Owners of small private pools want the floor cleaned without brushing or vacuuming it by hand. They need a robotic pool cleaner that is fed by a cord, crosses the floor by itself, picks up leaves and sand and keeps them until it is lifted out. The owner must be able to change the curve of its track and empty it without tools. It works in chlorinated water, dries in full sun, bumps into pool walls and must not scratch a liner.

It takes its power from our existing poolside unit, which also times the run and stands up to 3 m from the middle of a long side. We will make 20,000 a year. We are a plastics moulder with our own toolroom. Our largest press takes a piece of 460 x 380 mm, and we wind no motors.

| Need | Target or limit |
|---|---|
| Pool | up to 10 x 4 m, 2 m deep, floor slopes to 25° |
| Supply | 24 V DC, 150 W |
| Protection | IP68 at 2 m, water at 10 to 40 °C |
| Water filtered | at least 18 m³/h, grains of 0.2 mm held back |
| Room for debris | at least 2 litres |
| Travel on a level floor | at least 15 m/min |
| Length x width x height, without cord and cord fitting | at most 530 x 460 x 220 mm |
| Mass, empty, without cord | at most 6.5 kg |
| Lifted by one hand, full of water | 170 N |
| Pull on the cord | 100 N |
| Moving pump parts | out of reach of the 8.6 mm child's test finger |
| Factory cost, without poolside unit | at most €70 |

---

**What has to push it**

I start with the force needed to move. I expect about 0.9 kg of weight under water, so a 25° slope asks for 0.9 x 9.81 x sin 25° = 3.7 N. Drag at 15 m/min (0.25 m/s) on a front of 0.07 m² is about 2.2 N. Some 6 N, plus the cord, moves the robot.

Driven wheels are the obvious answer. At 165 mm across they would turn at 29 rpm, so a 3,000 rpm motor needs a reduction of about 100:1, more shaft seals, and a pump motor besides. The €70 aim speaks against that. The pump must move 18 m³/h anyway, so I let its outflow push the robot and leave all four wheels free.

The robot must also come back from a wall. Two pumps would mean two motors. One motor with an impeller fixed at each end would waste torque, because the idle impeller would churn against a shut outlet. I choose one reversing motor with an impeller at each end and a clutch between shaft and impeller that engages in one sense of rotation only. Each impeller faces its own nozzle.

The pump lies along the travel, 123 mm above the floor. Motor, board and bearings take 188 mm over the end walls of their housing. Stood upright over 28 mm of floor clearance, that fills 216 of the 220 mm before any impeller is added.

**Flow, thrust and the long cord**

Each impeller is 69 mm across with a 17 mm hub and a pitch of 48 mm. The motor is bought as a frameless kit: 0.32 N m at 3,000 rpm, which is 100 W. A 12 m cord of 1.5 mm² has about 0.28 ohm and costs some 1.4 V at 5 A, so I expect about 2,850 rpm in the pool. With 30% slip the water moves at 0.048 x 47.5 x 0.7 = 1.6 m/s through 35 cm², which is 5.6 l/s or 20 m³/h.

The nozzle's clear mouth is about 24 cm², so the jet leaves at 2.3 m/s and gives 5.6 x 2.3 = 13 N. The open flap, hinged at its lower edge, turns the jet about 30° upward. That leaves 11 N of push and presses the wheels down. Turning the nozzle about its axis throws this jet to one side and bends the track. A peg limits the turn to 60° each way, and a leaf clicks every 15°. On the idle side suction and a light spring keep the flap shut, or unfiltered water would enter there.

**Keeping dirt on its own side**

Water enters through two floor slots of 116 x 26 mm, at 0.93 m/s. Their flaps fall shut when the pump stops, so the dirt stays in. A flat 180 micron mesh of 650 cm² lies across the tub, and the water passes it at 0.09 m/s. A bag would filter as well, but a flat frame lifts out and rinses in one move.

A blocked mesh at 0.1 bar is pushed up with 650 N. The pump carrier is therefore a basket whose floor backs the mesh. Its slots are 7 mm wide, so they also guard the impellers when the robot is open. Its wall parts suction from pool water. At each outlet a grille has gaps of at most 8.1 mm.

**A dry room that sheds heat**

Up to 50 W stays in motor and board. The wet part of the motor's shell is 69 mm across and 55 mm long, 0.012 m², so the flux is 4,200 W/m². Through 3 mm of glass-filled plastic that would add 42 K; through 3 mm of stainless steel it adds under 1 K. The stator is therefore bonded into a turned 316 sleeve. Only the two ends of the housing are moulded, in PBT-GF30, and four tie rods draw them together over O-rings. Each shaft exit has two lip seals in a bored seat, because a moulded bore is not true enough for them.

The board chops the supply current at 6.2 A, or 149 W. That still drives 10.5 A through a standing armature: 10.5 x 0.058 = 0.61 N m, against a peak need of 0.55. It reverses the motor by time and stops it when it is blocked, hot or dry. There are no outside sensors, again for cost.

The cord enters from the top through a bought M20 gland, which screws into the housing itself and anchors the cord's plug. A damaged cord can be changed without taking the housing apart. Two floats keep the cord up near the robot.

**Shell, wheels and handles**

Tub and dome are ASA, 2.5 mm thick, for the sun. The dome is 410 mm long and fits the press. With handles moulded on, the tub would be 510 mm long and would not, so the handles are separate. One mould makes all four handle shells, and soft TPE covers the grips.

For the 170 N lift I treat the handle's bar as resting on its two screws 198 mm apart. The moment is 170 x 198 / 4 = 8,400 N mm. In a bar 16 mm outside and 12 mm inside the stress would be 31 MPa, against about 45 for ASA. That leaves too little for a jerk with 17 kg over bare feet, so the bar is 20 mm outside and 16 mm inside: 8,400 / 464 = 18 MPa. The gap behind a grip is about 29 mm; at 18 mm, gloves and thick bare fingers could jam in it under the load. Grips so far out load their posts more. They clear a 25° slope by only about 1 mm as the wheels meet it, which is to be tested with the slope; 5 mm further out they would touch it first. The handles are also the bumpers, so ribs tie their posts to the tub's wall. Sixteen slots in the belly drain the tub as it is lifted; a rubber flap shuts them under suction.

The wheels are moulded PP with TPE tyres. They run on acetal bushes and stainless pins, wet and unsealed; ball bearings would need seals here. Ballast low in the tub and foam high in the dome keep the robot upright as it sinks.

At 20,000 a year moulding suits nearly every plastic piece, and nozzles, ducts and impellers are alike at both ends. One roller serves under belly and prow. Thread-forming screws save inserts.

**Putting it together**

The pump is closed and leak-tested first, complete with clutches and impellers. It goes up into the dome, nozzles are pushed on from outside, and the carrier is screwed up under it. The cord follows. Rollers, ballast, flaps, brush, handles and wheels go onto the tub. Tray and mesh lie between, and two latches close the dome. The owner opens the latches, lifts the dome with the pump in it, takes out the mesh by its tabs and tips out the tub.

**Check against the brief**

- Pool: the cord is met; the far corner is 6.7 m from the edge in a straight line, plus 3 m, against 12 m; straight up and then along the surface it takes 11.4 m. The slope is to be tested; 11 N stands against about 6 N and the cord's drag.
- Supply: 24 V is met. 149 W against 150 W leaves under 1% for the scatter of the board's current limit, so its nominal value must be lower by the whole scatter.
- IP68 at 2 m, and 40 °C water: to be tested, seal wear above all.
- Flow: 20 m³/h by calculation, to be tested. Mesh: met, 180 micron against 0.2 mm, for the water that passes it; a little pool water gets in behind it through the dome's air gaps.
- Debris: met; 650 cm² x 3.5 cm on average is 2.3 litres under the mesh, against 2.
- Travel speed: to be tested.
- Size: met, 510 x 411 x 195 mm, measured over the grips, against 530 x 460 x 220 mm.
- Mass: met on estimate. The budget is 5 kg and my sum of the pieces 5.7 kg, against 6.5 kg; to be weighed.
- Lift at 170 N: missed as long as the latches can spring open. The bar holds by calculation; posts and latches are to be tested.
- Cord pull at 100 N: the gland's thread is lightly loaded, but the pull passes on to the dome's latches; not shown until these have their locks, and then to be tested.
- Test finger: met, 7 mm at the carrier and 8.1 mm at the grilles, against 8.6 mm.
- Chlorine and sun: not shown. Chlorine attacks acetal, so those pieces need an ageing test or another plastic; PP and TPE in the sun need UV-stabilised grades.
- Walls and liner: soft grips and tyres take most of the contact, but nylon bristles drag on the liner, hard rollers can touch it, and the hard hub caps stand 0.3 mm proud of the tyres; bumps and scratching are to be tested.
- Without tools: nozzles and latches are drawn to move by hand; the force they take is to be measured.
- Cost: not costed, so the €70 is open until bought parts, moulding and assembly are added up. One motor, free wheels, shared moulds and no sensors serve it.

One weak spot could hurt someone. The latches catch only about 2 mm deep, so that they open by hand; if they spring open in a lift, pump or tub falls on someone's feet, so each needs a slide that locks it, which adds two small mouldings. I have to work out where the slide runs on the short skirt between the wheels, what keeps it shut under a jerk, and how wet fingers move it.

Two others stay open. The centre of buoyancy is an estimated 9 mm above the centre of mass, so the robot rights itself slowly; if it lands on its back in a sinking test, the ballast must grow. The idle impeller's bush wears while the shaft spins in it, so it can be changed; an endurance run must show how often. The bonded motor is replaced together with its sleeve.

**Still to be drawn**

The model that follows doesn't have these yet, and they hold up its release:

- locks on the latches

design.py (build123d, millimetres) builds the pieces and their assembly, and ends with product, the parts list, where each made piece names the folder of its shop programs. Its other words: bodies: what moves as one, the first standing still; joins: how the copies of a body hold; joints: a tree, each at 0 in the pose drawn; holds_by: the pair that keeps a setting, or hand, or load; stops: copies that meet at the end of a range; rolls: how it runs on the floor; springs: their two ends; cables: drawn only; order: each copy with the way it comes from, and how far; show: about six seconds of the product at work; along: threaded on before the wire is fixed; bends: pressed aside as the other moves; in_place: wound, tied or threaded where it sits; yearly: how many are made in a year; spec: the ratings, loads, sizes and flows of such a product; drives: what moves each axis. Part 1 of 3:

FILE: design.py
"""Corded, jet-driven pool floor cleaner: x along the axles, y along the travel, z up."""

import functools
import math

from build123d import *


# ---------------------------------------------------------------- sizes
DRAFT, SEAT_DRAFT, SHUT_DRAFT = 0.7, 0.55, 3  # on ribs and bosses; on seats and pilot holes; where steel shuts on steel
WALL = 2.5                                    # dome and tub
SCREW_D, SCREW_L, HANDLE_SCREW_L, PILOT, CLEAR, BOSS_D = 3.5, 13, 19, 2.8, 3.9, 7      # ISO 7049 ST3.5
WASHER_D, WASHER_T = 15, 1.2                  # penny washer M4

# Wheels: local z points outward from the tyre's outer face
WHEEL_R, TYRE_W, WHEEL_X, WHEEL_Y = 82.5, 40, 205, 150
WHEEL_TURNS = {(-1, -1): 63, (-1, 1): 40, (1, -1): 92, (1, 1): 70}     # where a window stands, from +y toward +z
LIP_R, FACE_R, BARREL_R, RIM_R, RIM_T = 64, 72, 70, 74.5, 3
DISH_TOP, DISH_EDGE, DISH_T, ARM_STEP = 0.5, -3.5, 2.6, -6.5
WINDOW_R, WINDOW_AT, WINDOW_DEEP = 48, 92, -10.5
CAP_D, CAP_FLOOR, HUB_END, HUB_D = 28, -8, -43, 20
CAP_PLAY, CAP_BARB, CAP_LEG_TURNS = 0.4, 0.7, (30, 150, 270)
BUSH_D, BUSH_L, BUSH_FLANGE = 14, 10, 2
AXLE_D, AXLE_PLAY, AXLE_HEAD_D, AXLE_HEAD_T, AXLE_GROOVE = 8, 0.3, 14, 2.6, 7      # groove for DIN 6799 7
STUB_END, STUB_D, AXLE_WALL = 159.6, 14, 111
AXLE_SEAT_TOP, AXLE_TIE_TOP = WHEEL_R + 8.5, WHEEL_R - 1      # the pin's inner seat, and the two ribs that tie it to the wall

# Dome: control rows of height, half width, half length and fullness
DOME_ROWS = [(60, 170, 205, 3.4), (120, 168, 203, 3.4), (175, 149, 189, 2.1), (188, 120, 112, 2.2), (188, 0, 0, 2)]
SKIRT_Z, NOSE_Z, CROWN_Z, ARCH_TURN = 60, 63, 187.8, 33      # the skirt ends at the latch tabs, and higher over the handles
ARCH = [(-49, 59.8), (-41, 63.5), (-37, 76), (-31, 96), (-22, 115), (-11, 129), (0, 135), (14, 136), (37, 132), (58, 124), (82, 112), (97, 100), (109, 85), (118, 72.5), (126, 65.5), (136, NOSE_Z - 0.2)]
LATCH_Z, LATCH_Y, LATCH_W, LATCH_H, CATCH_X = 75, 21, 23, 5, 168
LAND_X, LAND_Y = 166.2, 9                     # the skirt rests against this land between the catches
CATCH_PLAY, CATCH_H = 0.9, 3.5                # the play takes the rise of the swinging tab and the scatter of the filter stack
LAP_DEEP, LAP_T, LAP_PLAY, SIDE_VENT = 7, 1.2, 0.2, 6      # the rib that backs the carrier's wall
VENT_X, VENT_Y, VENT_D = 30, 20, 2.5
TICK_R, TICK_STEP, TICK_DEEP = 45, 15, 0.5

# Tub
RIM_Z, TUB_X, TUB_Y, TUB_FULL, TUB_LEAN = WHEEL_R, 165, 200, 3.4, 4
BELLY_Z, SOLE_Z, PROW_Z, SOLE_Y, TUB_ROUND = 28, 14, 33, (50, 64, 145, 164), 10
PANEL_X, PANEL_Y, RIB_TURNS = 153, 42, (19, 28, 37, 70, 80)
SCOOP_Z, SCOOP_R, SCOOP_LEAN = 64, 150, 32     # finger room behind each grip
INLET_X, INLET_Y, INLET_TOP, INLET_SLOPE = 58, (110, 136), 38, 25
FLAP_Y, FLAP_L, TRUNNION_D, FLAP_SEAT_X, FLAP_SCREW_Y = 142, 39, 4, 66, 148
ROLLER_X, ROLLER_Y, ROLLER_Z, ROLLER_R, ROLLER_W, ROLLER_PIN = 62, 71, 20, 14, 10, 5
WELL_Z, COVER_SCREW_X = 30, 15.5
PROW_ROLLER_Y, PROW_ROLLER_Z, FORK_X, FORK_T = 171, 18, 10.5, 3
BALLAST_Y, BALLAST_Z, BALLAST_SIZE, BALLAST_SCREW_X, BALLAST_HOLE = 98, 20.5, (170, 15, 8), 50, 8.5
DRAIN_X, DRAIN_Y, DRAIN_Z, DRAIN_T, DRAIN_FLAP = 126, 35, 35, 1.5, (102, 31)
SLOT_Y, SCREEN_SIZE, SPIGOT_D, SPIGOT_H = 21, (196, 17), 6.4, 1.2
BRUSH_X, BRUSH_BACK, BRUSH_SCREW, DRAIN_SLOTS = 121, 4, (64, 7.5), [(x, SLOT_Y) for x in (12, 36, 60, 84)]

# Filter
MESH_CORNERS, MESH_Z, FRAME_W, FRAME_T, MESH_T = [(104, 100), (68, 168)], 66, 7, 3, 0.3
TAB_X, TAB_Y, TAB_W, TAB_T = 52, 89, 10, 1.2
TRAY_T, TRAY_INSET, LOBE_LAP = 2, 3.2, 5
LOBE_VENT = (122, 86, 140)

# Handles: stations of x, y, heading, half width and half height
HANDLE_Z, GRIP_Y, GRIP_X, GRIP_BOW, GRIP_D, GRIP_MITRE, GRIP_T, HANDLE_T = 49, 243.5, 62, 900, 23, 35, 1.5, 2
HORN = [(80, 235, 40, 12.5, 13.5), (93, 224, 52, 12.5, 15.5), (100, 208, 72, 13, 17.5), (103, 191, 80, 13.5, 19.5), (106, 174, 83, 14, 20), (107, 155, 90, 14, 20)]
TONGUE_X, TONGUE_Y, TONGUE_W, TONGUE_T = 99, 160, 14, 3
BRACE_X, BRACE_T, BRACE_FOOT, BRACE_Z, BRACE_TOP = 3.5, 1.8, 36, HANDLE_Z - 8, HANDLE_Z - TONGUE_T - 0.5      # the ribs of a handle's post

# Pump: local z is the distance from the middle along the shaft, local y is up
PUMP_Z, PUMP_END, PUMP_WALL = 123, 94, 3
MOTOR_D, MOTOR_FROM, MOTOR_TO, ARMATURE_AT = 63, 14, 79, -14.5
SHAFT_D, ARMATURE_SEAT, BEARING_SEAT, TRACK_D, DOG_SEAT, JOURNAL_D = 10.5, 10, 8, 7.92, 6.5, 5      # the seal track lies in h11, under the bearing's bore
NUT_D, NUT_PITCH, NUT_END, RELIEF_D, RELIEF_W = 3, 0.5, 7, 2.3, 1.2
SLEEVE_D, SLEEVE_FROM, SOCKET_L, SEAL_CORD, SEAL_ROOT = 69, 12, 12, 2, 66.2
LEDGE_R, KEY_R, KEY_T, KEY_L = 32.2, 27.5, 2, 4      # the sleeve's stop, and the key that takes the motor's torque
BEARING_D, BEARING_W, LIP_SEAL_D, LIP_SEAL_W, LIP_SEAL_AT = 22, 7, 16, 5, 101.5      # 608, and DIN 3760 8 x 16 x 5 in a bore of 16 H8
CUP_T, CUP_SQUEEZE, NOSE_R = 1.5, 0.25, 15
TIE_R, TIE_L, LUG_T, FOOT_R, FOOT_T = 43.5, 80, 6, 24, 2.5
NECK_D, GLAND_D, GLAND_PITCH, GLAND_Z, COLLAR_D, COLLAR_T = 27, 20, 1.5, 195, 38, 1.6      # M20 x 1.5
GLAND_CORD, GLAND_GROOVE_D, GLAND_GROOVE_H = 1.5, 23.8, 1.15      # for an O-ring 20 x 1.5
BOARD_D, BOARD_T, BOARD_HOLE, BOARD_SCREW_R, BOARD_SCREW_TURNS = 62, 1.6, 13, 27, (30, 150, 270)
BOARD_SCREW_D, BOARD_SCREW_L, BOARD_CLEAR = 3, 8, 3.2      # ISO 7045 M3 x 8
PLUG_PITCH, MOTOR_PLUG, LEAD_D, LEAD_R, LEAD_TURNS, LEAD_NOTCH = 5, -16.5, 2.4, 29, (240, 300), 3.6      # XT30
JACK_MOUTH, JACK_AXIS, JACK_SIZE, BARREL_D, BARREL_L = 30, 6.5, (10, 13, 11), 5.5, 9.5      # DC jack 5.5 x 2.5
JACK_LEGS = [(0, 12, 3, 0), (0, 6, 2.3, 0), (-4.5, 5, 2.5, 90), (4.5, 5, 2.5, 90)]      # slots 1 wide: across, behind the mouth, length, turn
GLAND_THREAD, CORD_PLUG_D, CORD_GRIP = 10, 16, 12
DOG_AT, DOG_D, DOG_FLANGE, PADDLE_R, PADDLE_T, CROSS_PIN_AT, CROSS_PIN_D = 115, 14, 2, 12, 1.6, 121.6, 2.5
JAW_AT, JAW_H, JAW_GAP, HUB_R, CLUTCH_LIFT, CLUTCH_TURN, JAW_PLAY = 125.3, 2.4, 0.8, 8.5, 3, 30, 3
IMPELLER_R, IMPELLER_L, BLADE_PITCH, BLADE_SPAN, BLADE_T, NUT_RECESS = 34.5, 16.5, 48, 96, 2.2, 3
IMPELLER_BORE, LINER_L, LINER_FLANGE_D, LINER_FLANGE_T, END_PLAY = 7, 15, 11, 1, 0.3      # flanged bush 5 x 7 x 15
DUCT_R, DUCT_T, DUCT_FROM, DUCT_PART, DUCT_TO = 35.4, 2.7, 118, 123, 155.5
GRILLE_R, GRILLE_L, GRILLE_T, GRILLE_RINGS, GRILLE_KEY = 36.4, 6.5, 1.3, (8.6, 17.7, 26.8), 5
KEEPER_X, KEEPER_Y, KEEPER_T, LEAF_T, LEAF_W, LEAF_PRELOAD = 22, -42, 3.5, 1.6, 14, 0.25

# Pump carrier: a basket in the outline of the mesh
PILLAR_X, PILLAR_Y, PILLAR_Z = 75, 45, 162
BASKET_OUT, BASKET_T, BASKET_LEAN, BASKET_GAP, GUARD_T, KEEL_Z, AIR_NOTCH_Z = 4.8, 1.8, 1, 1, 3, 92, 170
CELL_X, CELL_Y, BAR_W = 30, 9, 2
SADDLE_Y, CRADLE_GAP = PILLAR_Y, CELL_Y
FOAM_Z, FOAM_SIZE, FOAM_AHEAD, FOAM_KEY = 100, (44, 110, 52), 72, 6

# Nozzles, in the pump's frame
NOZZLE_R, NOZZLE_T, NOZZLE_FROM, NOZZLE_GAP, NOZZLE_TURN = 40.5, 2.2, 130, 0.2, 60      # the dome's hole is the nozzle's outer bearing
SHOULDER = (156, 184, 200)                    # where the barrel begins to taper: top, sides, bottom
MOUTH_AT, MOUTH_R, MOUTH_DEEP, CHIN = 205, 31.5, 3.6, 2.5
FIN = [(31.5, 203.5), (42.5, 200, 4), (42, 195, 5), (35.4, 180), (34.6, 180), (30.9, 202.5)]      # the pointer: radius, distance
DOOR_R, DOOR_T, DOOR_KINK, DOOR_FOOT, DOOR_OPEN = 29.5, 2, -9, 13.5, 60
HINGE_Y, HINGE_AT, KNUCKLE_R, PIN_D, PIN_L, PIN_PLAY = -28, 200.4, 3, 2, 40, 0.3
COIL_X, COIL_R, COIL_WIRE, COIL_PITCH, COIL_TURNS, COIL_LEG, COIL_PRELOAD = 10.8, 1.6, 0.4, 0.45, 10.5, 4, 60      # the flap's spring
SLOT_AT, SLOT_W, PEG_D, NOTCH_W, NOTCH_L, NOTCH_R = 150, 6.5, 6, 3.8, 14.5, 39.3

# Cable
CABLE_D, GUARD_H, CABLE_BEND, CABLE_HEADING, CABLE_RISE = 10, 84, 50, 117, 30
FLOAT_D, FLOAT_L, FLOAT_T, FLOAT_CORE_D, FLOAT_FROM, FLOAT_GAP = 38, 96, 1.6, 36, 25, 4
CLASP_X, CLASP_W, CLASP_H, CLASP_T, CLASP_BARB = 17, 8, 6, 1, 0.75
CABLE_RUN = FLOAT_FROM + 2 * (FLOAT_L + FLOAT_GAP)

SIDES = (-1, 1)
CORNERS = [(i, j) for i in SIDES for j in SIDES]
DIAGONALS = (45, 135, 225, 315)
BRUSH_SCREWS = [(i * BRUSH_SCREW[0], j * BRUSH_SCREW[1]) for i, j in CORNERS]
FOOT_TURNS = (90, 210, 330)
FLAP_Z = INLET_TOP + (FLAP_Y - INLET_Y[0]) * math.tan(math.radians(INLET_SLOPE)) + TRUNNION_D / 2 / math.cos(math.radians(INLET_SLOPE))
FLAP_SEAT_Z = FLAP_Z + TRUNNION_D / 2 + 0.3
WELL_W, WELL_L = ROLLER_W / 2 + 1, ROLLER_R + 1.5
BALLAST_TOP = BALLAST_Z + BALLAST_SIZE[2]
TUB_BOSSES = [*((ROLLER_X + side * COVER_SCREW_X, ROLLER_Y, WELL_Z) for side in SIDES), (BALLAST_SCREW_X, BALLAST_Y, BALLAST_TOP - 0.1), (FLAP_SEAT_X, FLAP_SCREW_Y, FLAP_SEAT_Z)]
ROLLER_PIN_L = 2 * (FORK_X + FORK_T) + 1
CARRIER_Z = MESH_Z + FRAME_T
PUMP_IN = PUMP_END - PUMP_WALL
NOSE_TIP = LIP_SEAL_AT + 2 * LIP_SEAL_W + 0.6
IMPELLER_AT = JAW_AT + 2 * JAW_H + JAW_GAP
JOURNAL_AT = IMPELLER_AT - LINER_FLANGE_T
SHAFT_STOP = JOURNAL_AT + LINER_L + END_PLAY
SHAFT_END, THREAD_END = SHAFT_STOP + NUT_END, SHAFT_STOP + RELIEF_W
BOARD_AT = -JACK_AXIS - BOARD_T
NECK_TOP, GLAND_TAP, GLAND_DRILL = GLAND_Z - PUMP_Z, 12, 17
UPRIGHT = Plane(origin=(0, 0, 0), z_dir=(0, 1, 0))
CORD_PLUG_Z = GLAND_Z - GLAND_THREAD
SOCKET_R = SLEEVE_D / 2 + 0.1
CASE_R = SOCKET_R + 3.2


# ---------------------------------------------------------------- sketches and tool bodies
def tan(degrees):
    return math.tan(math.radians(degrees))


def polar(r, degrees):
    return r * math.cos(math.radians(degrees)), r * math.sin(math.radians(degrees))


def outline(points, plane=Plane.XY):
    """A polygon on a plane; a third number rounds that corner."""
    face = Face(Wire.make_polygon([p[:2] for p in points]))
    for x, y, r in (p for p in points if len(p) > 2):
        face = face.fillet_2d(r, [min(face.vertices(), key=lambda v: math.hypot(v.X - x, v.Y - y))])
    return plane * (face if face.normal_at().Z > 0 else -face)


def half_section(points):
    """Radius and height of a round piece."""
    return outline(points, Plane.XZ)


def oblong(x0, x1, y0, y1, plane=Plane.XY, r=0):
    return outline([(x, y, r) if r else (x, y) for x, y in ((x0, y0), (x1, y0), (x1, y1), (x0, y1))], plane)


def post(d, root, tip, draft=DRAFT):
    """A drafted boss or core pin, d across at its tip."""
    way = Plane((0, 0, root), z_dir=(0, 0, tip - root))
    return Solid.make_cone(d / 2 + abs(tip - root) * tan(draft), d / 2, abs(tip - root), way) if draft else Solid.make_cylinder(d / 2, abs(tip - root), way)


def pilot(mouth, foot):
    """The cored hole for a tapping screw."""
    return post(PILOT - 0.1, mouth, foot, SEAT_DRAFT)


def block(x0, x1, y0, y1, root, tip, draft=DRAFT, r=0):
    """A drafted block with these sizes at its tip."""
    g = abs(tip - root) * tan(draft)
    return Solid.make_loft([oblong(x0 - g, x1 + g, y0 - g, y1 + g, Plane.XY.offset(root), r and r + g).outer_wire(), oblong(x0, x1, y0, y1, Plane.XY.offset(tip), r).outer_wire()], True)


def web(points, t, up=True, draft=DRAFT):
    """A drafted rib with this outline in the xz plane, t thick at its upper or lower edge."""
    face = half_section(points)
    box = face.bounding_box()
    low, high = box.min.Z - 1, box.max.Z + 1
    a, b = (t / 2 + (high - low) * tan(draft), t / 2)[::1 if up else -1]
    wedge = Solid.extrude(outline([(-a, low), (a, low), (b, high), (-b, high)], Plane.YZ.offset(box.min.X - 1)), (box.size.X + 2, 0, 0))
    return (Solid.extrude(Pos(0, -t - 9) * face, (0, 2 * t + 18, 0)) & wedge).solid()


def four(solid):
    """A solid and its mirror images in the other three corners."""
    pair = [solid, solid.mirror(Plane.YZ)]
    return pair + [s.mirror(Plane.XZ) for s in pair]


def quarter(solid):
    """Dome, tray and tub are drawn in one corner, and mirrored."""
    return solid & Solid.make_box(250, 250, 250)


def plan_point(a, b, full, degrees):
    c, s, r = *polar(1, degrees), 1
    for _ in range(12):
        r *= (abs(r * c) ** full + (r * s) ** 2) ** (-2 / (full + 2))
    return a * r * c, b * r * s


def plan(z, a, b, full):
    """The barrel-shaped plan of dome and tub at one height."""
    points = [(*plan_point(a, b, full, k * 11.25), z) for k in range(32)]
    return Wire([Edge.make_spline(points, periodic=True, parameters=list(range(33)))])


def dome_row(t):
    return [sum(math.comb(4, i) * t ** i * (1 - t) ** (4 - i) * row[k] for i, row in enumerate(DOME_ROWS)) for k in range(4)]


@functools.cache
def dome_body(inset):
    """The dome's outer shape, or the same shape so much further in."""
    sections = []
    for k in range(15):
        t = -0.04 - inset / 200 + (1.005 + inset / 200) * k / 14
        z, a, b, full = dome_row(t)
        dz, da, db, _ = (v - u for u, v in zip((z, a, b, full), dome_row(t + 0.001)))
        side, end = math.atan2(-da, dz), math.atan2(-db, dz)
        sections.append(plan(z - inset * math.sin((side + end) / 2), a - inset * math.cos(side), b - inset * math.cos(end), full))
    return Solid.make_loft(sections)


def arch(lap=0, reach=(140, 215)):
    """A wheel arch, cut square to the dome's corner."""
    curve = Edge.make_spline([(u + lap * (u - 40) / 90, z + lap) for u, z in ARCH])
    a, b = curve @ 0, curve @ 1
    face = Face(Wire([curve, *Wire.make_polygon([b, (b.X, 30), (a.X, 30), a], close=False).edges()]))
    out = Vector(*polar(1, ARCH_TURN))
    way = Plane(out * reach[0], x_dir=polar(1, ARCH_TURN + 90), z_dir=out)
    return Solid.extrude(way * face, out * (reach[1] - reach[0]))


def mesh_corners(grow):
    """The two corners of a quarter of the mesh's outline, grown outward."""
    (x0, y0), (x1, y1) = MESH_CORNERS
    slant = math.degrees(math.atan2(x0 - x1, y1 - y0))
    return [(x0 + grow, y0 + grow * tan(slant / 2)), (x1 + grow * tan(45 - slant / 2), y1 + grow)]


def octagon(grow, z, end=None):
    """The mesh's outline, grown outward; with end, its ends run out to there."""
    quarter = mesh_corners(grow)
    if end:
        quarter.append((quarter[1][0], end))
    half = quarter + [(-x, y) for x, y in quarter[::-1]]
    return outline(half + [(-x, -y) for x, y in half], Plane.XY.offset(z))


def pan(grow, z0, z1, draft, end=None):
    """The mesh's outline, grown by so much at z0 and widening upward by the draft."""
    return Solid.make_loft([octagon(grow, z0, end).outer_wire(), octagon(grow + (z1 - z0) * tan(draft), z1, end).outer_wire()], True)


def along_y(r, y0, y1, z=PUMP_Z):
    return Solid.make_cylinder(r, y1 - y0, Plane((0, y0, z), z_dir=(0, 1, 0)))


def case_r(z):
    """Outer radius of the capsule behind its socket."""
    return LEDGE_R + 3.3 - z * tan(DRAFT)


def saddle_room(y):
    """What a saddle leaves free: for the sleeve in front, for the capsule behind."""
    return along_y(case_r(y - 1.2) if y > 0 else SLEEVE_D / 2, y - 3, y + 3)


def sector(points, turn, span):
    """A part of a round piece, so many degrees wide about this direction."""
    return Solid.revolve(half_section(points).rotate(Axis.Z, turn - span / 2), span, Axis.Z)


# ---------------------------------------------------------------- dome
def latch_slot():
    """Square where the catch bears, and flared to the outside."""
    def ring(x, flare):
        w, h = LATCH_W / 2 + flare, LATCH_H / 2 + flare
        return oblong(-w, w, -h, h, Plane((x, LATCH_Y, LATCH_Z), x_dir=(0, 1, 0), z_dir=(1, 0, 0)), h - 0.1).outer_wire()
    return Solid.make_loft([ring(155, 0), ring(CATCH_X, 0), ring(CATCH_X + 3, 2), ring(185, 2)], True)


def nose_relief(lap=0):
    """What the skirt leaves free over a handle."""
    return Solid.extrude(oblong(-130, 130, WHEEL_Y, 250, Plane.XY.offset(NOSE_Z + lap)), (0, 0, -20))


def lap_rib():
    """Runs round under the skin, just inside the carrier's wall, which suction presses onto it. A gap at the top of each flank lets the air pass to the crown's vents."""
    skin = dome_body(WALL).faces().sort_by(SortBy.AREA)[-1]

    def spot(grow, side, t):
        a, b = mesh_corners(grow)
        path = [Vector(p) for p in ((a[0], SIDE_VENT / 2), a, b, (NOZZLE_R / 2, b[1]))]
        return path[side] + (path[side + 1] - path[side]) * t

    def face(z):
        return BASKET_OUT - BASKET_T - LAP_PLAY + (z - CARRIER_Z) * tan(BASKET_LEAN)

    sections = []
    for side, t in [(0, 0), *((side, k / 3) for side in range(3) for k in (1, 2, 3))]:
        roof = skin.find_intersection_points(Axis(spot(BASKET_OUT, side, t), (0, 0, 1)))[0][0].Z
        low, high = roof - LAP_DEEP, roof + 6
        corners = [(face(low), low), (face(high), high), (face(low) - LAP_T - (high - low) * tan(DRAFT), high), (face(low) - LAP_T, low)]
        sections.append(Wire.make_polygon([spot(grow, side, t) + (0, 0, z) for grow, z in corners]))
    return Solid.make_loft(sections, True)


def scale_ticks():
    """The engraved scale that a nozzle's fin points to."""
    skin = dome_body(0).faces().sort_by(SortBy.AREA)[-1]
    ticks = []
    for turn in range(0, NOZZLE_TURN + 1, TICK_STEP):
        x, end = polar(TICK_R, turn)[1], 150 + 23 * (turn / NOZZLE_TURN) ** 2
        floor = [(y, skin.find_intersection_points(Axis((x, y, 0), (0, 0, 1)))[0][0].Z - TICK_DEEP) for y in (end - (5 if turn % 30 else 9), end)]
        ticks.append(Solid.extrude(outline(floor + [(y, z + 3) for y, z in floor[::-1]], Plane.YZ.offset(x - 0.5)), (1, 0, 0)))
    return ticks


def make_dome():
    with BuildPart() as inside:
        add(lap_rib())
        with Locations((PILLAR_X, PILLAR_Y)):      # boss for the pump carrier
            add(post(BOSS_D, 190, PILLAR_Z))
            add(pilot(PILLAR_Z, PILLAR_Z + 16), mode=Mode.SUBTRACT)
        add(quarter(Pos(0, SADDLE_Y) * web([(-23, PUMP_Z + 20), (23, PUMP_Z + 20), (30, 190), (-30, 190)], 1.2, up=False)))      # saddle
        add(dome_body(WALL / 2), mode=Mode.INTERSECT)
    with BuildPart() as dome:
        add(quarter(dome_body(0)))
        split(bisect_by=Plane.XY.offset(SKIRT_Z))
        extrude(oblong(-40, 40, -40, 40, Plane.XY.offset(CROWN_Z)), 5, mode=Mode.SUBTRACT)      # seat of the collar
        pad = Solid.extrude(oblong(-21, 21, LATCH_Z + 6, LATCH_Z + 24, Plane.YZ.offset(155), 2), (30, 0, 0))      # thumb pad of the latch
        add([dome_body(WALL), pad - dome_body(0.25)], mode=Mode.SUBTRACT)
        add([arch(), nose_relief(), latch_slot(), *scale_ticks()], mode=Mode.SUBTRACT)
        add([post(NECK_D + 0.8, 180, 190, 0), Pos(VENT_X, VENT_Y) * post(VENT_D, 180, 190, 0)], mode=Mode.SUBTRACT)
        add(inside.part)
        add(along_y(NOZZLE_R + NOZZLE_GAP, NOZZLE_FROM, 215), mode=Mode.SUBTRACT)
        mirror(about=Plane.YZ)
        mirror(about=Plane.XZ)
        add([saddle_room(side * SADDLE_Y) for side in SIDES], mode=Mode.SUBTRACT)
    return dome.part


def make_collar():
    """Cemented to the crown; it ends under the top of the neck, so that the gland doesn't bear on it."""
    top, r, bore = GLAND_Z - CROWN_Z - 0.2, COLLAR_D / 2, NECK_D / 2 + 0.3
    with BuildPart() as collar:
        revolve(half_section([(bore, top), (r - 0.15, top, 0.8), (r, 0), (r - 2, 0), (r - 2.15, top - COLLAR_T), (bore, top - COLLAR_T)]), Axis.Z)
        with PolarLocations(0, 6):
            add(web([(bore + 0.2, 0), (r - 1, 0), (r - 1, top - 1), (bore + 0.1, top - 1)], 1.1, up=False))
    return collar.part


# ---------------------------------------------------------------- tub
def tub_plan(z, inset):
    inset += (RIM_Z - z) * tan(TUB_LEAN)
    return plan(z, TUB_X - inset, TUB_Y - inset, TUB_FULL)


@functools.cache
def tub_body(inset):
    """A quarter of the tub's outer shape, or of the room inside it: a low sole, a raised belly, a recess for the latch and a scoop for the fingers."""
    top, shift, bend, past = RIM_Z + 8 * inset, 0.4 * inset, TUB_ROUND + 4, 2 * inset
    a, b, c, d = SOLE_Y
    floor = [(-past, BELLY_Z + inset), (a + shift, BELLY_Z + inset, bend + inset), (b + shift, SOLE_Z + inset, bend - inset), (c - shift, SOLE_Z + inset, bend - inset),
             (d - shift, PROW_Z + inset, bend + inset), (220, PROW_Z + inset), (220, 120), (-past, 120)]
    wall = lambda z: PANEL_X - inset - (RIM_Z - z) * tan(TUB_LEAN)
    low = BELLY_Z + inset - 1
    panel = web([(wall(100), 100), (wall(low), low, TUB_ROUND - inset), (DRAIN_X, low), (DRAIN_X, 20), (180, 20), (180, 100)], 2 * (PANEL_Y + inset - 3), draft=3)
    scoop = Location((0, TUB_Y - (RIM_Z - SCOOP_Z) * tan(TUB_LEAN), SCOOP_Z), (-SCOOP_LEAN, 0, 0)) * Pos(0, SCOOP_R) * post(2 * (SCOOP_R + inset), -60, 30, 0)
    with BuildPart() as body:
        extrude(outline(floor, Plane.YZ.offset(-past)), 200)
        add(Solid.make_loft([tub_plan(0, inset), tub_plan(top, inset)], True).rotate(Axis.Z, 180), mode=Mode.INTERSECT)
        fillet([e for e in body.edges() if max((e @ 0).Z, (e @ 1).Z) < 50 and min((e @ 0.5).X, (e @ 0.5).Y) > 1 and e.geom_type != GeomType.LINE], TUB_ROUND - inset)
        add([panel, scoop, block(-DRAIN_X - inset, DRAIN_X + inset, -DRAIN_Y - inset, DRAIN_Y + inset, 20, DRAIN_Z + inset, 3, 3 + inset)], mode=Mode.SUBTRACT)
    return body.part.solid()


def inlet_plane():
    """The sloping top of an inlet, on which its flap lies."""
    return Plane((0, INLET_Y[0], INLET_TOP), x_dir=(1, 0, 0), z_dir=(0, -tan(INLET_SLOPE), 1))


def axle_bore(end=STUB_END + 1):
    return Solid.make_cylinder(AXLE_D / 2 + 0.05, end - AXLE_WALL + 1, Plane((AXLE_WALL - 1, WHEEL_Y, RIM_Z), z_dir=(1, 0, 0)))


def fork_bore(end=ROLLER_X + FORK_X + FORK_T + 1):
    start = ROLLER_X - FORK_X - FORK_T - 1
    return Solid.make_cylinder(PIN_D / 2, end - start, Plane((start, PROW_ROLLER_Y, PROW_ROLLER_Z), z_dir=(1, 0, 0)))


def tongue_slot(end=195):
    half = TONGUE_W / 2 + 0.3
    return Solid.extrude(oblong(TONGUE_X - half, TONGUE_X + half, HANDLE_Z - half, HANDLE_Z + half, Plane.XZ.offset(-TONGUE_Y - 6), 1), (0, end - TONGUE_Y - 6, 0))


def trunnion_seat(y, z, d, top, x0, x1):
    r = d / 2 + 0.15
    return Solid.extrude(outline([(y - r - 0.15, top + 1), (y - r, z - r, r - 0.1), (y + r, z - r, r - 0.1), (y + r + 0.15, top + 1)], Plane.YZ.offset(x0)), (x1 - x0, 0, 0))


def tub_fittings():
    """What stands on the floor and the wall, but for ribs, inlet, well and handle post."""
    with BuildPart() as fittings:
        add(block(0, INLET_X + 2, INLET_Y[0] - 2, INLET_Y[1] + 2, 10, 55, 1).split(inlet_plane(), Keep.BOTTOM))
        with Locations((ROLLER_X, ROLLER_Y)):
            add([block(-WELL_W - 2, WELL_W + 2, -WELL_L - 2, WELL_L + 2, 10, WELL_Z), block(-WELL_W - 6.5, WELL_W + 6.5, -4.6, 4.6, 10, WELL_Z)])
        with Locations((BALLAST_SCREW_X, BALLAST_Y)):
            add([block(-12, 12, -0.8, 0.8, 10, BALLAST_Z), block(-0.8, 0.8, -7, 7, 10, BALLAST_Z)])
        add([Pos(x, y) * post(BOSS_D, 10, top) for x, y, top in TUB_BOSSES] + [Pos(*BRUSH_SCREW) * post(BOSS_D, DRAIN_Z, DRAIN_Z + 12)])
        add(Pos(TONGUE_X, TONGUE_Y) * post(BOSS_D + 1, 10, HANDLE_Z - TONGUE_T))
        add(block(FLAP_SEAT_X - 1.2, FLAP_SEAT_X + 1.2, FLAP_Y - 4.2, FLAP_SCREW_Y - 2, 10, FLAP_SEAT_Z))
        # The handle is the bumper: two ribs tie its post to the wall, under the tongue's slot, and prop it on the floor
        brace = [(-BRACE_FOOT, 10), (30, 10), (30, BRACE_Z), (6, BRACE_Z, 6), (1, BRACE_TOP), (-1, BRACE_TOP)]
        add([Pos(TONGUE_X + side * BRACE_X, TONGUE_Y) * Rot(Z=90) * web(brace, BRACE_T, draft=SEAT_DRAFT) for side in SIDES])
        # The axle pin's inner seat, tied to the wall
        add(Pos(AXLE_WALL + 1.4, WHEEL_Y) * Rot(Z=90) * web([(-9.4, 10), (9.4, 10), (8.4, AXLE_SEAT_TOP, 6), (-8.4, AXLE_SEAT_TOP, 6)], 2.6, draft=0.55))
        add([Pos(0, WHEEL_Y + side * 7.2) * web([(AXLE_WALL + 1.5, 10), (145, 10), (145, AXLE_TIE_TOP), (AXLE_WALL + 1.5, AXLE_TIE_TOP)], 1.1, draft=0.55) for side in SIDES])
        ribs = [Pos(PANEL_X, 16) * Rot(Z=180)]
        for turn in RIB_TURNS:
            (x, y), ahead = (plan_point(TUB_X, TUB_Y, TUB_FULL, turn + k) for k in (0, 1))
            ribs.append(Pos(x, y) * Rot(Z=math.degrees(math.atan2(ahead[1] - y, ahead[0] - x)) + 90))
        add([place * web([(0, 10), (20, 10), (7, RIM_Z - 12), (0, RIM_Z - 10)], 1.1, draft=0.55) for place in ribs])
        add(tub_body(WALL / 2), mode=Mode.INTERSECT)
    return quarter(fittings.part)


def tub_outriggers():
    """A wheel stub with its gussets, the ledge that carries a latch catch, and the fork of a prow roller."""
    ledge = LATCH_Z - LATCH_H / 2 + CATCH_PLAY
    cheek = [(-10, PROW_Z + 1), (-3.5, PROW_ROLLER_Z - 4, 3.5), (3.5, PROW_ROLLER_Z - 4, 3.5), (10, PROW_Z + 1)]
    with BuildPart() as parts:
        add(Solid.make_cone(STUB_D / 2 + 0.8, STUB_D / 2, 40, Plane((STUB_END - 40, WHEEL_Y, RIM_Z), z_dir=(1, 0, 0))))
        extrude(outline([(STUB_END - 2, WHEEL_Y - 6), (STUB_END - 2, WHEEL_Y + 6), (112, WHEEL_Y + 23), (108, WHEEL_Y + 20), (140, WHEEL_Y - 36), (146, WHEEL_Y - 36)], Plane.XY.offset(RIM_Z)), -2.8)
        add(Pos(0, WHEEL_Y) * web([(STUB_END - 2, RIM_Z - 5), (120, RIM_Z - 5), (120, RIM_Z - 32), (126, RIM_Z - 32), (STUB_END - 2, RIM_Z - 7.5)], 2.2, up=False))
        extrude(outline([(PANEL_X - 5, 0), (LAND_X, 0), (LAND_X, LAND_Y - 2), (TUB_X - 2.5, LAND_Y), (TUB_X - 2.5, PANEL_Y + 1.5), (PANEL_X - 5, PANEL_Y + 1.5)], Plane.XY.offset(ledge + CATCH_H)), -3)
        catch = [(TUB_X - 3, ledge), (CATCH_X, ledge), (CATCH_X, ledge + 0.6), (CATCH_X - 2, ledge + CATCH_H), (TUB_X - 3, ledge + CATCH_H)]
        extrude(Pos(0, LATCH_Y - LATCH_W / 2 + 2.5) * half_section(catch), LATCH_W - 5, dir=(0, 1, 0))
        with Locations((0, 10), (0, 30)):
            add(web([(PANEL_X - 5, ledge + 2), (TUB_X - 3.5, ledge + 2), (TUB_X - 3.5, ledge - 0.5), (PANEL_X - 3, ledge - 13), (PANEL_X - 5, ledge - 13)], 1.4, up=False))
        add([Pos(ROLLER_X + side * (FORK_X + FORK_T / 2), PROW_ROLLER_Y) * Rot(Z=90) * web(cheek, FORK_T - 0.4, up=False, draft=SEAT_DRAFT) for side in SIDES])
    return parts.part


def make_tub():
    with BuildPart() as tub:
        add([tub_body(0), tub_outriggers()])
        add(tub_body(WALL), mode=Mode.SUBTRACT)
        add(tub_fittings())
        add([along_y(NOZZLE_R + 1 + TRAY_T + 0.2, 190, 210), axle_bore(), fork_bore(), tongue_slot(),
             block(-INLET_X, INLET_X, *INLET_Y, 10, 55, 1, 1),
             Pos(ROLLER_X, ROLLER_Y) * block(-WELL_W, WELL_W, -WELL_L, WELL_L, 10, WELL_Z + 1),
             trunnion_seat(ROLLER_Y, ROLLER_Z, ROLLER_PIN, WELL_Z, ROLLER_X - WELL_W - 4.5, ROLLER_X + WELL_W + 4.5),
             trunnion_seat(FLAP_Y, FLAP_Z, TRUNNION_D, FLAP_SEAT_Z, FLAP_SEAT_X - 4, FLAP_SEAT_X + 4),
             *(Pos(x, y) * block(-9, 9, -5, 5, DRAIN_Z - 1, DRAIN_Z + 4, 0, 2) for x, y in DRAIN_SLOTS)], mode=Mode.SUBTRACT)
        # Pilot holes; tall bosses are cored from below as well.
        add([Pos(x, y) * pilot(top + 1, top - 12.6) for x, y, top in TUB_BOSSES] + [Pos(*BRUSH_SCREW) * pilot(DRAIN_Z - 1, DRAIN_Z + 10)]
            + [Pos(x, y) * post(3.2, 10, top - 14.2) for x, y, top in TUB_BOSSES if top > 40]
            + [Pos(TONGUE_X, TONGUE_Y) * pilot(HANDLE_Z, HANDLE_Z + TONGUE_T - HANDLE_SCREW_L - 1)], mode=Mode.SUBTRACT)
        mirror(about=Plane.YZ)
        mirror(about=Plane.XZ)
    return tub.part


def make_inlet_flap():
    """Lies along -y from its hinge."""
    half, r = FLAP_SEAT_X - 1.8, TRUNNION_D / 2
    with BuildPart() as flap:
        extrude(oblong(-half, half, -FLAP_L, 0, Plane.XY.offset(-r), 1.5), r)
        Cylinder(r, 2 * FLAP_SEAT_X + 7, rotation=(0, 90, 0))
        for x in (-half + 1.5, -half / 3, half / 3, half - 1.5):
            extrude(oblong(x - 0.6, x + 0.6, -FLAP_L + 1, 0), 1.5)
        for y in (-FLAP_L + 1.6, -FLAP_L / 2):
            extrude(oblong(-half + 1.5, half - 1.5, y - 0.6, y + 0.6), 1.5)
    return flap.part


def make_roller():
    """Runs on its trunnions under the belly, and on a pin through them under the prow."""
    half, pin, end, bore = ROLLER_W / 2, ROLLER_PIN / 2, ROLLER_W / 2 + 5.2, (PIN_D + PIN_PLAY) / 2
    side = [(ROLLER_R, 0), (ROLLER_R - 0.3, half, 2), (ROLLER_R - 2.8, half), (ROLLER_R - 3, 1.2), (pin + 0.2, 1.2), (pin, half), (pin, end - 0.4), (pin - 0.4, end), (bore + 0.1, end), (bore, 0)]
    with BuildPart() as roller:
        revolve(half_section(side + [(p[0], -p[1], *p[2:]) for p in side[-2:0:-1]]), Axis.Z)
    return roller.part


def make_roller_cover():
    """Closes a roller well, and its fingers keep the trunnions in their seats."""
    half, r, drop = WELL_W, WELL_L, ROLLER_Z - WELL_Z
    hood = lambda radius, wide: Solid.make_cylinder(radius, 2 * wide + 2, Plane((-wide - 1, 0, drop), z_dir=(1, 0, 0))) & block(-wide, wide, -r - 3, r + 3, 0, 9, 2)
    with BuildPart() as cover:
        extrude(oblong(-COVER_SCREW_X - 5, COVER_SCREW_X + 5, -r - 2, r + 2, r=6), 2)
        add(hood(r + 2, half + 1.7))
        add(hood(r, half - 0.3), mode=Mode.SUBTRACT)
        with Locations((-half - 2.3, 0), (half + 2.3, 0)):
            add(block(-1.1, 1.1, -2.2, 2.2, 0, drop + ROLLER_PIN / 2 + 0.3))
        with Locations((-COVER_SCREW_X, 0), (COVER_SCREW_X, 0)):
            Hole(CLEAR / 2)
    return cover.part


def make_ballast():
    """A flat bar low in the tub; with the trim floats it keeps the wheels down as the robot sinks."""
    with BuildPart() as bar:
        Box(*BALLAST_SIZE, align=(Align.CENTER, Align.CENTER, Align.MIN))
        with Locations((-BALLAST_SCREW_X, 0), (BALLAST_SCREW_X, 0)):
            Hole(BALLAST_HOLE / 2)
    return bar.part


def make_drain_flap():
    """Suction holds its wings against the drain slots; out of the pool they sag open."""
    with BuildPart() as flap:
        x, y = DRAIN_FLAP
        extrude(oblong(-x, x, -y, y, r=4), DRAIN_T)
        with Locations(*BRUSH_SCREWS):
            Hole(SPIGOT_D / 2 + 0.3)
    return flap.part


def make_drain_screen():
    """Keeps the dirt in while the tub drains."""
    with BuildPart() as screen:
        Box(*SCREEN_SIZE, MESH_T, align=(Align.CENTER, Align.CENTER, Align.MIN))
    return screen.part


def brush_pocket():
    """The strip is laid in from above, and the drain flap closes over it."""
    half = BRUSH_BACK / 2 + 0.1
    return block(-BRUSH_X - 0.4, BRUSH_X + 0.4, -half, half, 0, SPIGOT_H - DRAIN_T - BRUSH_BACK)


def make_brush_bar():
    """Hangs from z = 0; its spigots let it squeeze the drain flap by a fifth."""
    half = BRUSH_BACK / 2
    with BuildPart() as bar:
        extrude(oblong(-BRUSH_X - 3.5, BRUSH_X + 3.5, -12.5, 12.5, r=2), -2.5)
        add(block(-BRUSH_X - 2.4, BRUSH_X + 2.4, -half - 1.8, half + 1.8, -2.5, -6, 2))
        add([brush_pocket(), block(-BRUSH_X + 1, BRUSH_X - 1, -1.1, 1.1, -7, -1)], mode=Mode.SUBTRACT)
        with Locations(*BRUSH_SCREWS):
            add(post(SPIGOT_D, 0, SPIGOT_H, 0))
            Hole(CLEAR / 2)
    return bar.part


def make_bristle_strip():
    """Hangs from z = 0; its tufts are drawn stiff and just clear of the floor, on which they drag"""
    with BuildPart() as strip:
        extrude(oblong(-BRUSH_X, BRUSH_X, -BRUSH_BACK / 2, BRUSH_BACK / 2), -BRUSH_BACK)
        with GridLocations(4, 0, 60, 1):
            add(post(1.6, -BRUSH_BACK, DRAIN_T + 0.1 - DRAIN_Z, 0))
    return strip.part


# ---------------------------------------------------------------- handles
GRIP_TURN = math.degrees(math.asin(GRIP_X / GRIP_BOW))


def station(x, y, heading):
    return Plane((x, y, 0), x_dir=polar(1, 90 - heading), z_dir=polar(1, -heading))


def grip_end(past=0):
    """The mitre between grip and horn, or a plane so far past it."""
    y, x = polar(GRIP_BOW, GRIP_TURN)
    return station(x, GRIP_Y - GRIP_BOW + y, GRIP_MITRE).offset(past)


def between_mitres(past=0):
    half = [grip_end(past).from_local_coords((y, 0)) for y in (-30, 30)]
    return Solid.extrude(outline([(p.X, p.Y) for p in half] + [(-p.X, p.Y) for p in half[::-1]], Plane.XY.offset(-20)), (0, 0, 50))


def grip_bar(d, past=0):
    turn = 1.5 * GRIP_TURN
    y, x = polar(GRIP_BOW, turn)
    bar = Solid.revolve(Face(Wire.make_circle(d / 2, station(x, GRIP_Y - GRIP_BOW + y, turn))), 2 * turn, Axis((0, GRIP_Y - GRIP_BOW, 0), (0, 0, 1)))
    return (bar & between_mitres(past)).solid()


def handle_body(inset):
    """The whole handle about its seam, or the room inside it."""
    r = GRIP_D / 2 + 0.3
    rings = [(grip_end(inset), r / math.cos(math.radians(GRIP_MITRE - GRIP_TURN)), r)] + [(station(x, y, heading), w, h) for x, y, heading, w, h in HORN]
    ring = lambda plane, w, h: Wire([Edge.make_spline([plane.from_local_coords((polar(w - inset, a)[0], polar(h - inset, a)[1])) for a in range(-90, 270, 30)], periodic=True, parameters=list(range(13)))])
    near = (RIM_Z - HANDLE_Z - 19) * tan(TUB_LEAN) - inset - 0.2
    tub = Solid.make_loft([plan(z, TUB_X - near + z * tan(1), TUB_Y - near + z * tan(1), TUB_FULL) for z in (-25, 25)], True)
    half = TONGUE_W / 2 - inset
    horn = (Solid.make_loft([ring(*r) for r in rings]) - tub).fuse(block(TONGUE_X - half + 0.2, TONGUE_X + half - 0.2, TONGUE_Y + 8 + inset, 191 - inset, -1, half, 1)).solid()
    return grip_bar(GRIP_D - 2 * GRIP_T - 2 * inset, inset + 0.7).fuse(horn, horn.mirror(Plane.YZ))

def make_handle_shell():
    """Two of these, one turned over, make a handle; z = 0 is the seam."""
    half = TONGUE_W / 2
    with BuildPart() as shell:
        add(handle_body(0))
        split(bisect_by=Plane.XY)
        add(handle_body(HANDLE_T), mode=Mode.SUBTRACT)
        for side in SIDES:
            x = side * TONGUE_X
            extrude(oblong(x - half + 0.5, x + half - 0.5, TONGUE_Y - half, TONGUE_Y + 9, r=0.5), TONGUE_T)
            with Locations((x, TONGUE_Y)):
                Hole(CLEAR / 2)
        x, y = TONGUE_X, TONGUE_Y + 5.5      # a peg and a hole set the shells to each other
        add(Pos(x, y) * post(2.6, 0, -2, 0))
        add(Pos(-x, y) * post(2.7, 0, TONGUE_T + 1, 0), mode=Mode.SUBTRACT)
    return shell.part


def make_grip():
    with BuildPart() as grip:
        add(grip_bar(GRIP_D))
        add(grip_bar(GRIP_D - 2 * GRIP_T, 1), mode=Mode.SUBTRACT)
        split(bisect_by=Plane.XY)
    return grip.part


# ---------------------------------------------------------------- filter
def tray_body(inset):
    """A quarter of deck and lobe, or of the room under them; the lobe closes the dome's arch."""
    deck, past = RIM_Z + TRAY_T - inset, -2 * inset
    with BuildPart() as body:
        add(arch(LOBE_LAP - inset, (60, 215)))
        extrude(oblong(past, 180, past, 220, Plane.XY.offset(deck)), -30)
        add(pan(FRAME_W + 0.6 + inset, deck, 150, 1.5, 230), mode=Mode.SUBTRACT)
        extrude(oblong(past, 180, past, 220, Plane.XY.offset(RIM_Z - inset)), 90, mode=Mode.INTERSECT)
        add(dome_body(TRAY_INSET + inset), mode=Mode.INTERSECT)
    return body.part


def make_tray():
    deck = RIM_Z + TRAY_T
    with BuildPart() as tray:
        add(tray_body(0))
        add(tray_body(TRAY_T), mode=Mode.SUBTRACT)
        trough = along_y(NOZZLE_R + 1 + TRAY_T, MESH_CORNERS[1][1] + FRAME_W + 1, TUB_Y - 0.5).split(Plane.XY.offset(deck - 0.5), Keep.BOTTOM)
        add([quarter(pan(FRAME_W + 0.2 + TRAY_T, MESH_Z - TRAY_T, deck - 0.5, 1)), quarter(trough)])
        add([along_y(NOZZLE_R + 1, -1, 210), pan(FRAME_W + 0.25, MESH_Z, deck + 0.01, 1), pan(0, MESH_Z - TRAY_T - 1, MESH_Z + 1, 0),
             Solid.make_cylinder(STUB_D / 2 + 1.1, 30, Plane((AXLE_WALL + 5, WHEEL_Y, RIM_Z), z_dir=(1, 0, 0)))], mode=Mode.SUBTRACT)
        add(Pos(LOBE_VENT) * post(VENT_D, 3, -3, 0), mode=Mode.SUBTRACT)      # lets the air out of a lobe
        mirror(about=Plane.YZ)
        mirror(about=Plane.XZ)
    return tray.part


def make_mesh():
    """Woven polyester, 180 micron, drawn as a closed sheet"""
    with BuildPart() as mesh:
        extrude(octagon(FRAME_W - 3, 0), MESH_T)
    return mesh.part


def make_mesh_frame():
    """Its tabs stand round the carrier's foot: they hold the rim against the pull of the mesh, and lift it out of the tray."""
    (side, _), (_, end) = mesh_corners(FRAME_W - 0.3 - TAB_T / 2)
    tab = block(-TAB_T / 2, TAB_T / 2, -TAB_W / 2, TAB_W / 2, FRAME_T, RIM_Z + TRAY_T + 2 - MESH_Z)
    with BuildPart() as frame:
        extrude(octagon(FRAME_W, 0), FRAME_T)
        extrude(octagon(0, 0), FRAME_T, mode=Mode.SUBTRACT)
        for x, y in ((2.5, MESH_CORNERS[1][1] + 1), (MESH_CORNERS[0][0] + 1, 2.5)):
            extrude(oblong(-x, x, -y, y), FRAME_T)
        extrude(octagon(FRAME_W - 3, (FRAME_T - MESH_T) / 2), MESH_T, mode=Mode.SUBTRACT)
        with GridLocations(2 * side, TAB_Y, 2, 3):
            add(tab)
        with GridLocations(2 * TAB_X, 2 * end, 2, 2):
            add(tab.rotate(Axis.Z, 90))
    return frame.part


# ---------------------------------------------------------------- wheels
def dish_arc(depth, r0, r1):
    """The hub's domed face between two radii, or so far under it."""
    rise = DISH_TOP - DISH_EDGE
    ball = (LIP_R ** 2 + rise ** 2) / (2 * rise)
    return Edge.make_three_point_arc(*[(r, 0, DISH_TOP - depth - ball + math.sqrt(ball ** 2 - r ** 2)) for r in (r0, (r0 + r1) / 2, r1)])


def hub_section():
    """The dish from its boss to the rim, which lies inside the tyre."""
    r, edge, deep, floor = CAP_D / 2, LIP_R - 0.5, 4 - TYRE_W, CAP_FLOOR - DISH_T
    face, back = dish_arc(0, r, edge), dish_arc(DISH_T, r + 2.4, edge - 2.6)
    rim = [(edge, ARM_STEP), (RIM_R + RIM_T, ARM_STEP), (RIM_R + RIM_T - 0.4, deep), (RIM_R + 0.4, deep), (RIM_R, ARM_STEP - DISH_T), (edge - 2.4, ARM_STEP - DISH_T)]
    waist = (BUSH_D / 2 - (CAP_FLOOR - HUB_END) / 2 * tan(SEAT_DRAFT), (CAP_FLOOR + HUB_END) / 2)
    boss = [(r - (DISH_TOP - CAP_FLOOR) * tan(SEAT_DRAFT), CAP_FLOOR), (BUSH_D / 2, CAP_FLOOR), waist, (BUSH_D / 2, HUB_END),
            (HUB_D / 2 + 0.2, HUB_END), (HUB_D / 2 + 0.6, floor), (r + 2.2, floor)]
    lines = [Wire.make_polygon([face @ end, *((x, 0, z) for x, z in points), back @ end], close=False) for end, points in ((0, boss), (1, rim))]
    return Face(Wire([face, back, *lines[0].edges(), *lines[1].edges()]))


@functools.cache
def make_hub():
    r, edge = CAP_D / 2, LIP_R - 0.5
    with BuildPart() as hub:
        revolve(hub_section(), Axis.Z)
        for start, end in ((60, LIP_R + 4), (0, WINDOW_AT - WINDOW_R - 1)):      # ribs along the arms and toward the windows
            root = [(edge - 1.5, DISH_EDGE - 1.3), (edge - 1.2, ARM_STEP - 1), (end, ARM_STEP - 1)] if start else [(end, -2.6)]
            with PolarLocations(0, 3, start):
                add(web([(HUB_D / 2 - 1, CAP_FLOOR - 1), (r + 1, CAP_FLOOR - 1), (r + 1, -1.5), *root, (end - 0.5, WINDOW_DEEP + (-2 if start else 3)), (24, WINDOW_DEEP - 8, 24), (HUB_D / 2 + 1.5, HUB_END + 2), (HUB_D / 2 - 1, HUB_END + 2)], 1.4, up=False))
        add(hub_windows() + cap_slots(), mode=Mode.SUBTRACT)
    return hub.part


def cap_slots():
    r, low, high = CAP_D / 2 - CAP_PLAY + 0.1, CAP_FLOOR - DISH_T - 0.5, CAP_FLOOR + 0.5
    return [sector([(r - 2.5, low), (r, low), (r, high), (r - 2.5, high)], turn, 32) for turn in CAP_LEG_TURNS]


def hub_windows():
    window = Pos(WINDOW_AT) * post(2 * WINDOW_R, WINDOW_DEEP - 1, 2) & post(2 * RIM_R - 1, WINDOW_DEEP - 2, 3, 0)
    return [window.rotate(Axis.Z, turn) for turn in (0, 120, 240)]


def tyre_section():
    return half_section([(LIP_R, DISH_EDGE - 1.5), (FACE_R, 0, 4), (WHEEL_R - 0.4, 0, 2), (WHEEL_R, -TYRE_W / 2), (WHEEL_R - 0.4, -TYRE_W, 2), (BARREL_R + 2.5, -TYRE_W, 2), (BARREL_R + 0.4, 3 - TYRE_W), (BARREL_R, ARM_STEP - 4), (LIP_R, ARM_STEP - 1.5)])


def make_tyre():
    with BuildPart() as tyre:
        revolve(tyre_section(), Axis.Z)
        add(make_hub(), mode=Mode.SUBTRACT)
    return tyre.part


def make_wheel_bush():
    """One is pressed into each end of a hub; z = 0 is under the flange."""
    r, bore, flange, taper = BUSH_D / 2 + 0.03, (AXLE_D + AXLE_PLAY) / 2, HUB_D / 2 - 0.5, BUSH_L * tan(SEAT_DRAFT)
    with BuildPart() as bush:
        revolve(half_section([(bore, BUSH_FLANGE - 0.5), (bore + 0.5, BUSH_FLANGE), (flange, BUSH_FLANGE), (flange, 0), (r, 0),
                              (r - taper, 0.6 - BUSH_L), (r - 0.6, -BUSH_L), (bore + 1.2 * taper, -BUSH_L)]), Axis.Z)
    return bush.part


CAP_R, CAP_TOP, CAP_T, CAP_HOOK = CAP_D / 2 - CAP_PLAY, DISH_TOP - 0.2, 1.6, CAP_FLOOR - DISH_T - 0.1


def cap_finger(points, turn):
    """A tapering strip out of a ring of this section."""
    return (make_turned(points) & block(8, 20, -2.7, 2.7, CAP_TOP, CAP_HOOK - 3, 3)).rotate(Axis.Z, turn)


def make_hub_cap():
    """Stands on three feet, and three barbed legs between them snap through the hub's floor."""
    r, hook, under = CAP_R, CAP_HOOK, CAP_TOP - CAP_T
    root = [(r - 0.15, under), (r - 1.45, under)]
    foot = [(r - 1.35, CAP_FLOOR), (r - 0.25, CAP_FLOOR)]
    leg = [(r - 1.2, hook - 2.4), (r - 0.4, hook - 2.4), (r + CAP_BARB, hook - 0.4), (r + CAP_BARB, hook), (r, hook)]
    with BuildPart() as cap:
        revolve(half_section([(0, CAP_TOP), (r - 0.15, CAP_TOP, 0.4), (r - 0.15, under), (0, under)]), Axis.Z)
        for turn in CAP_LEG_TURNS:
            add([cap_finger(root + leg, turn), cap_finger(root + foot, turn + 60)])
    return cap.part


AXLE_HEAD_X = WHEEL_X + CAP_FLOOR + BUSH_FLANGE + 0.3
AXLE_CLIP = AXLE_HEAD_X - AXLE_WALL + 0.2      # from under the head
AXLE_L = AXLE_CLIP + 4


def make_axle_pin():
    """The shank points to -z."""
    r, g = AXLE_D / 2, AXLE_GROOVE / 2
    with BuildPart() as pin:
        revolve(half_section([(0, AXLE_HEAD_T), (AXLE_HEAD_D / 2 - 0.5, AXLE_HEAD_T), (AXLE_HEAD_D / 2, AXLE_HEAD_T - 0.5), (AXLE_HEAD_D / 2, 0), (r, 0), (r, -AXLE_CLIP), (g, -AXLE_CLIP), (g, -AXLE_CLIP - 0.95),
                              (r, -AXLE_CLIP - 0.95), (r, 0.8 - AXLE_L), (r - 0.6, -AXLE_L), (0, -AXLE_L)]), Axis.Z)
    return pin.part


# ---------------------------------------------------------------- pump
def nose_section(bored):
    """End wall of the capsule, from its rim inward: the seat for two lip seals outside, which is cored small and bored, and a bearing in its cup inside."""
    seat, seal, back = BEARING_D / 2 + CUP_T, LIP_SEAL_D / 2, PUMP_IN + BEARING_W + CUP_T
    mouth, foot = (seal, seal) if bored else (seal - 0.2, seal - 0.3)
    return [(NOSE_R, PUMP_END), (NOSE_R - 0.1, LIP_SEAL_AT - 0.5), (11, LIP_SEAL_AT + 1), (10.8, NOSE_TIP), (seal + 0.5, NOSE_TIP), (mouth, NOSE_TIP - 2 * (seal + 0.5 - mouth)), (foot, LIP_SEAL_AT),
            (5, LIP_SEAL_AT), (5, back + 0.5), (8.5, back + 0.5), (8.5, back), (seat, back), (seat + 0.08, PUMP_IN + 0.6), (seat + 0.6, PUMP_IN)]


def tie_lugs(z, toward):
    """Four ears for the tie rods, from the face z on."""
    ear = [(CASE_R - 2, -8), (TIE_R + 5.2, -5, 4), (TIE_R + 5.2, 5, 4), (CASE_R - 2, 8)]
    with BuildPart() as lugs:
        extrude(outline(ear, Plane.XY.offset(z)), toward * LUG_T, taper=1)
        with Locations((TIE_R, 0, z)):
            Hole(2.25)
    return [lugs.part.rotate(Axis.Z, turn) for turn in DIAGONALS]


def neck_core(end=NECK_TOP + 1):
    """The neck's bore, which guides the cord's plug, and the groove of the gland's O-ring."""
    return [UPRIGHT * post(GLAND_D - GLAND_PITCH - 1.4, end, 25, 0.6), UPRIGHT * post(GLAND_GROOVE_D, end, NECK_TOP - GLAND_GROOVE_H, 0)]


def motor_key():
    """A rib along the wall; its end enters a pocket in the motor's brush plate."""
    start = -SLEEVE_FROM - KEY_L
    lean = (PUMP_IN - start) * tan(SEAT_DRAFT)
    return web([(KEY_R, start), (KEY_R + 2.5, start), (KEY_R + 2.8, -SLEEVE_FROM + 0.5), (LEDGE_R + 0.5, -SLEEVE_FROM + 0.5), (LEDGE_R, PUMP_IN + 1), (KEY_R - lean, PUMP_IN + 1)], KEY_T, up=False, draft=SEAT_DRAFT)


def make_capsule(machined=True):
    """The rear half of the motor's dry room. The sleeve stops on a full ledge, and the gland on the top of the neck."""
    mouth = -SLEEVE_FROM - SOCKET_L
    room = [(SOCKET_R + 0.8, mouth), (SOCKET_R + 0.1, mouth + 1.5), (SOCKET_R, -SLEEVE_FROM), (LEDGE_R, -SLEEVE_FROM), (LEDGE_R - 1, PUMP_IN, 1)]
    outside = [(CASE_R, mouth), (CASE_R - 0.2, 3 - SLEEVE_FROM), (case_r(-4), -4), (case_r(PUMP_END), PUMP_END, 3)]
    with BuildPart() as capsule:
        revolve(half_section([*outside, *nose_section(machined), *room[::-1]]), Axis.Z)
        add(tie_lugs(mouth, 1) + [motor_key()])
        add(UPRIGHT * post(NECK_D, 28, NECK_TOP, SEAT_DRAFT) - post(2 * SOCKET_R + 0.6, -30, 30, 0))
        add(neck_core(), mode=Mode.SUBTRACT)
        if machined:      # M20 x 1.5
            add([UPRIGHT * post(d, NECK_TOP - depth, NECK_TOP + 1, 0) for d, depth in ((GLAND_D - GLAND_PITCH, GLAND_DRILL), (GLAND_D, GLAND_TAP))], mode=Mode.SUBTRACT)
        with Locations(*[polar(FOOT_R, turn) for turn in FOOT_TURNS]):
            add(post(BOSS_D, PUMP_IN, PUMP_END - 13.5))
            add(pilot(PUMP_END, PUMP_END - 11.5), mode=Mode.SUBTRACT)
    return capsule.part


def make_end_cap(machined=True):
    mouth = PUMP_IN - SOCKET_L
    with BuildPart() as cap:
        revolve(half_section([(CASE_R, mouth), (CASE_R - 0.3, PUMP_END, 2), *nose_section(machined), (SOCKET_R, PUMP_IN), (SOCKET_R + 0.1, mouth + 1.5), (SOCKET_R + 0.8, mouth)]), Axis.Z)
        add(tie_lugs(mouth, 1))
        with Locations(*[polar(FOOT_R, turn) for turn in FOOT_TURNS]):
            add(post(BOSS_D, PUMP_IN, PUMP_END - 13.5))
            add(pilot(PUMP_END, PUMP_END - 11.5), mode=Mode.SUBTRACT)
    return cap.part


def make_bearing_cup():
    """Takes up the scatter of the moulded seats, and preloads the bearings lengthwise."""
    r, out, top = BEARING_D / 2 - CUP_SQUEEZE, BEARING_D / 2 + CUP_T + CUP_SQUEEZE, BEARING_W + CUP_T + CUP_SQUEEZE
    with BuildPart() as cup:
        revolve(half_section([(r + 0.4, 0), (out, 0), (out, top, 0.8), (9, top), (9, BEARING_W), (r, BEARING_W), (r, 0.4)]), Axis.Z)
    return cup.part


SLEEVE_L, SLEEVE_BORE, SHOULDER_D, SHOULDER_L = PUMP_IN - SLEEVE_FROM, MOTOR_D + 0.08, MOTOR_D - 1.5, MOTOR_FROM - SLEEVE_FROM
GROOVE_AT, GROOVE_W, SLEEVE_CHAMFER = 4, 2.7, 0.6      # for O-rings 66 x 2


def make_sleeve():
    """Carries the stator's heat to the water; the stator is bonded in against its shoulder."""
    r, bore, root, c = SLEEVE_D / 2, SLEEVE_BORE / 2, SEAL_ROOT / 2, SLEEVE_CHAMFER
    end = [(r - c, 0), (r, c), (r, GROOVE_AT), (root, GROOVE_AT), (root, GROOVE_AT + GROOVE_W), (r, GROOVE_AT + GROOVE_W)]
    inside = [(bore + c, SLEEVE_L), (bore, SLEEVE_L - c), (bore, SHOULDER_L), (SHOULDER_D / 2, SHOULDER_L), (SHOULDER_D / 2, c), (SHOULDER_D / 2 + c, 0)]
    with BuildPart() as sleeve:
        revolve(half_section(end + [(x, SLEEVE_L - z) for x, z in end[::-1]] + inside), Axis.Z)
    return sleeve.part


BOARD_SCREWS = [polar(BOARD_SCREW_R, turn) for turn in BOARD_SCREW_TURNS]
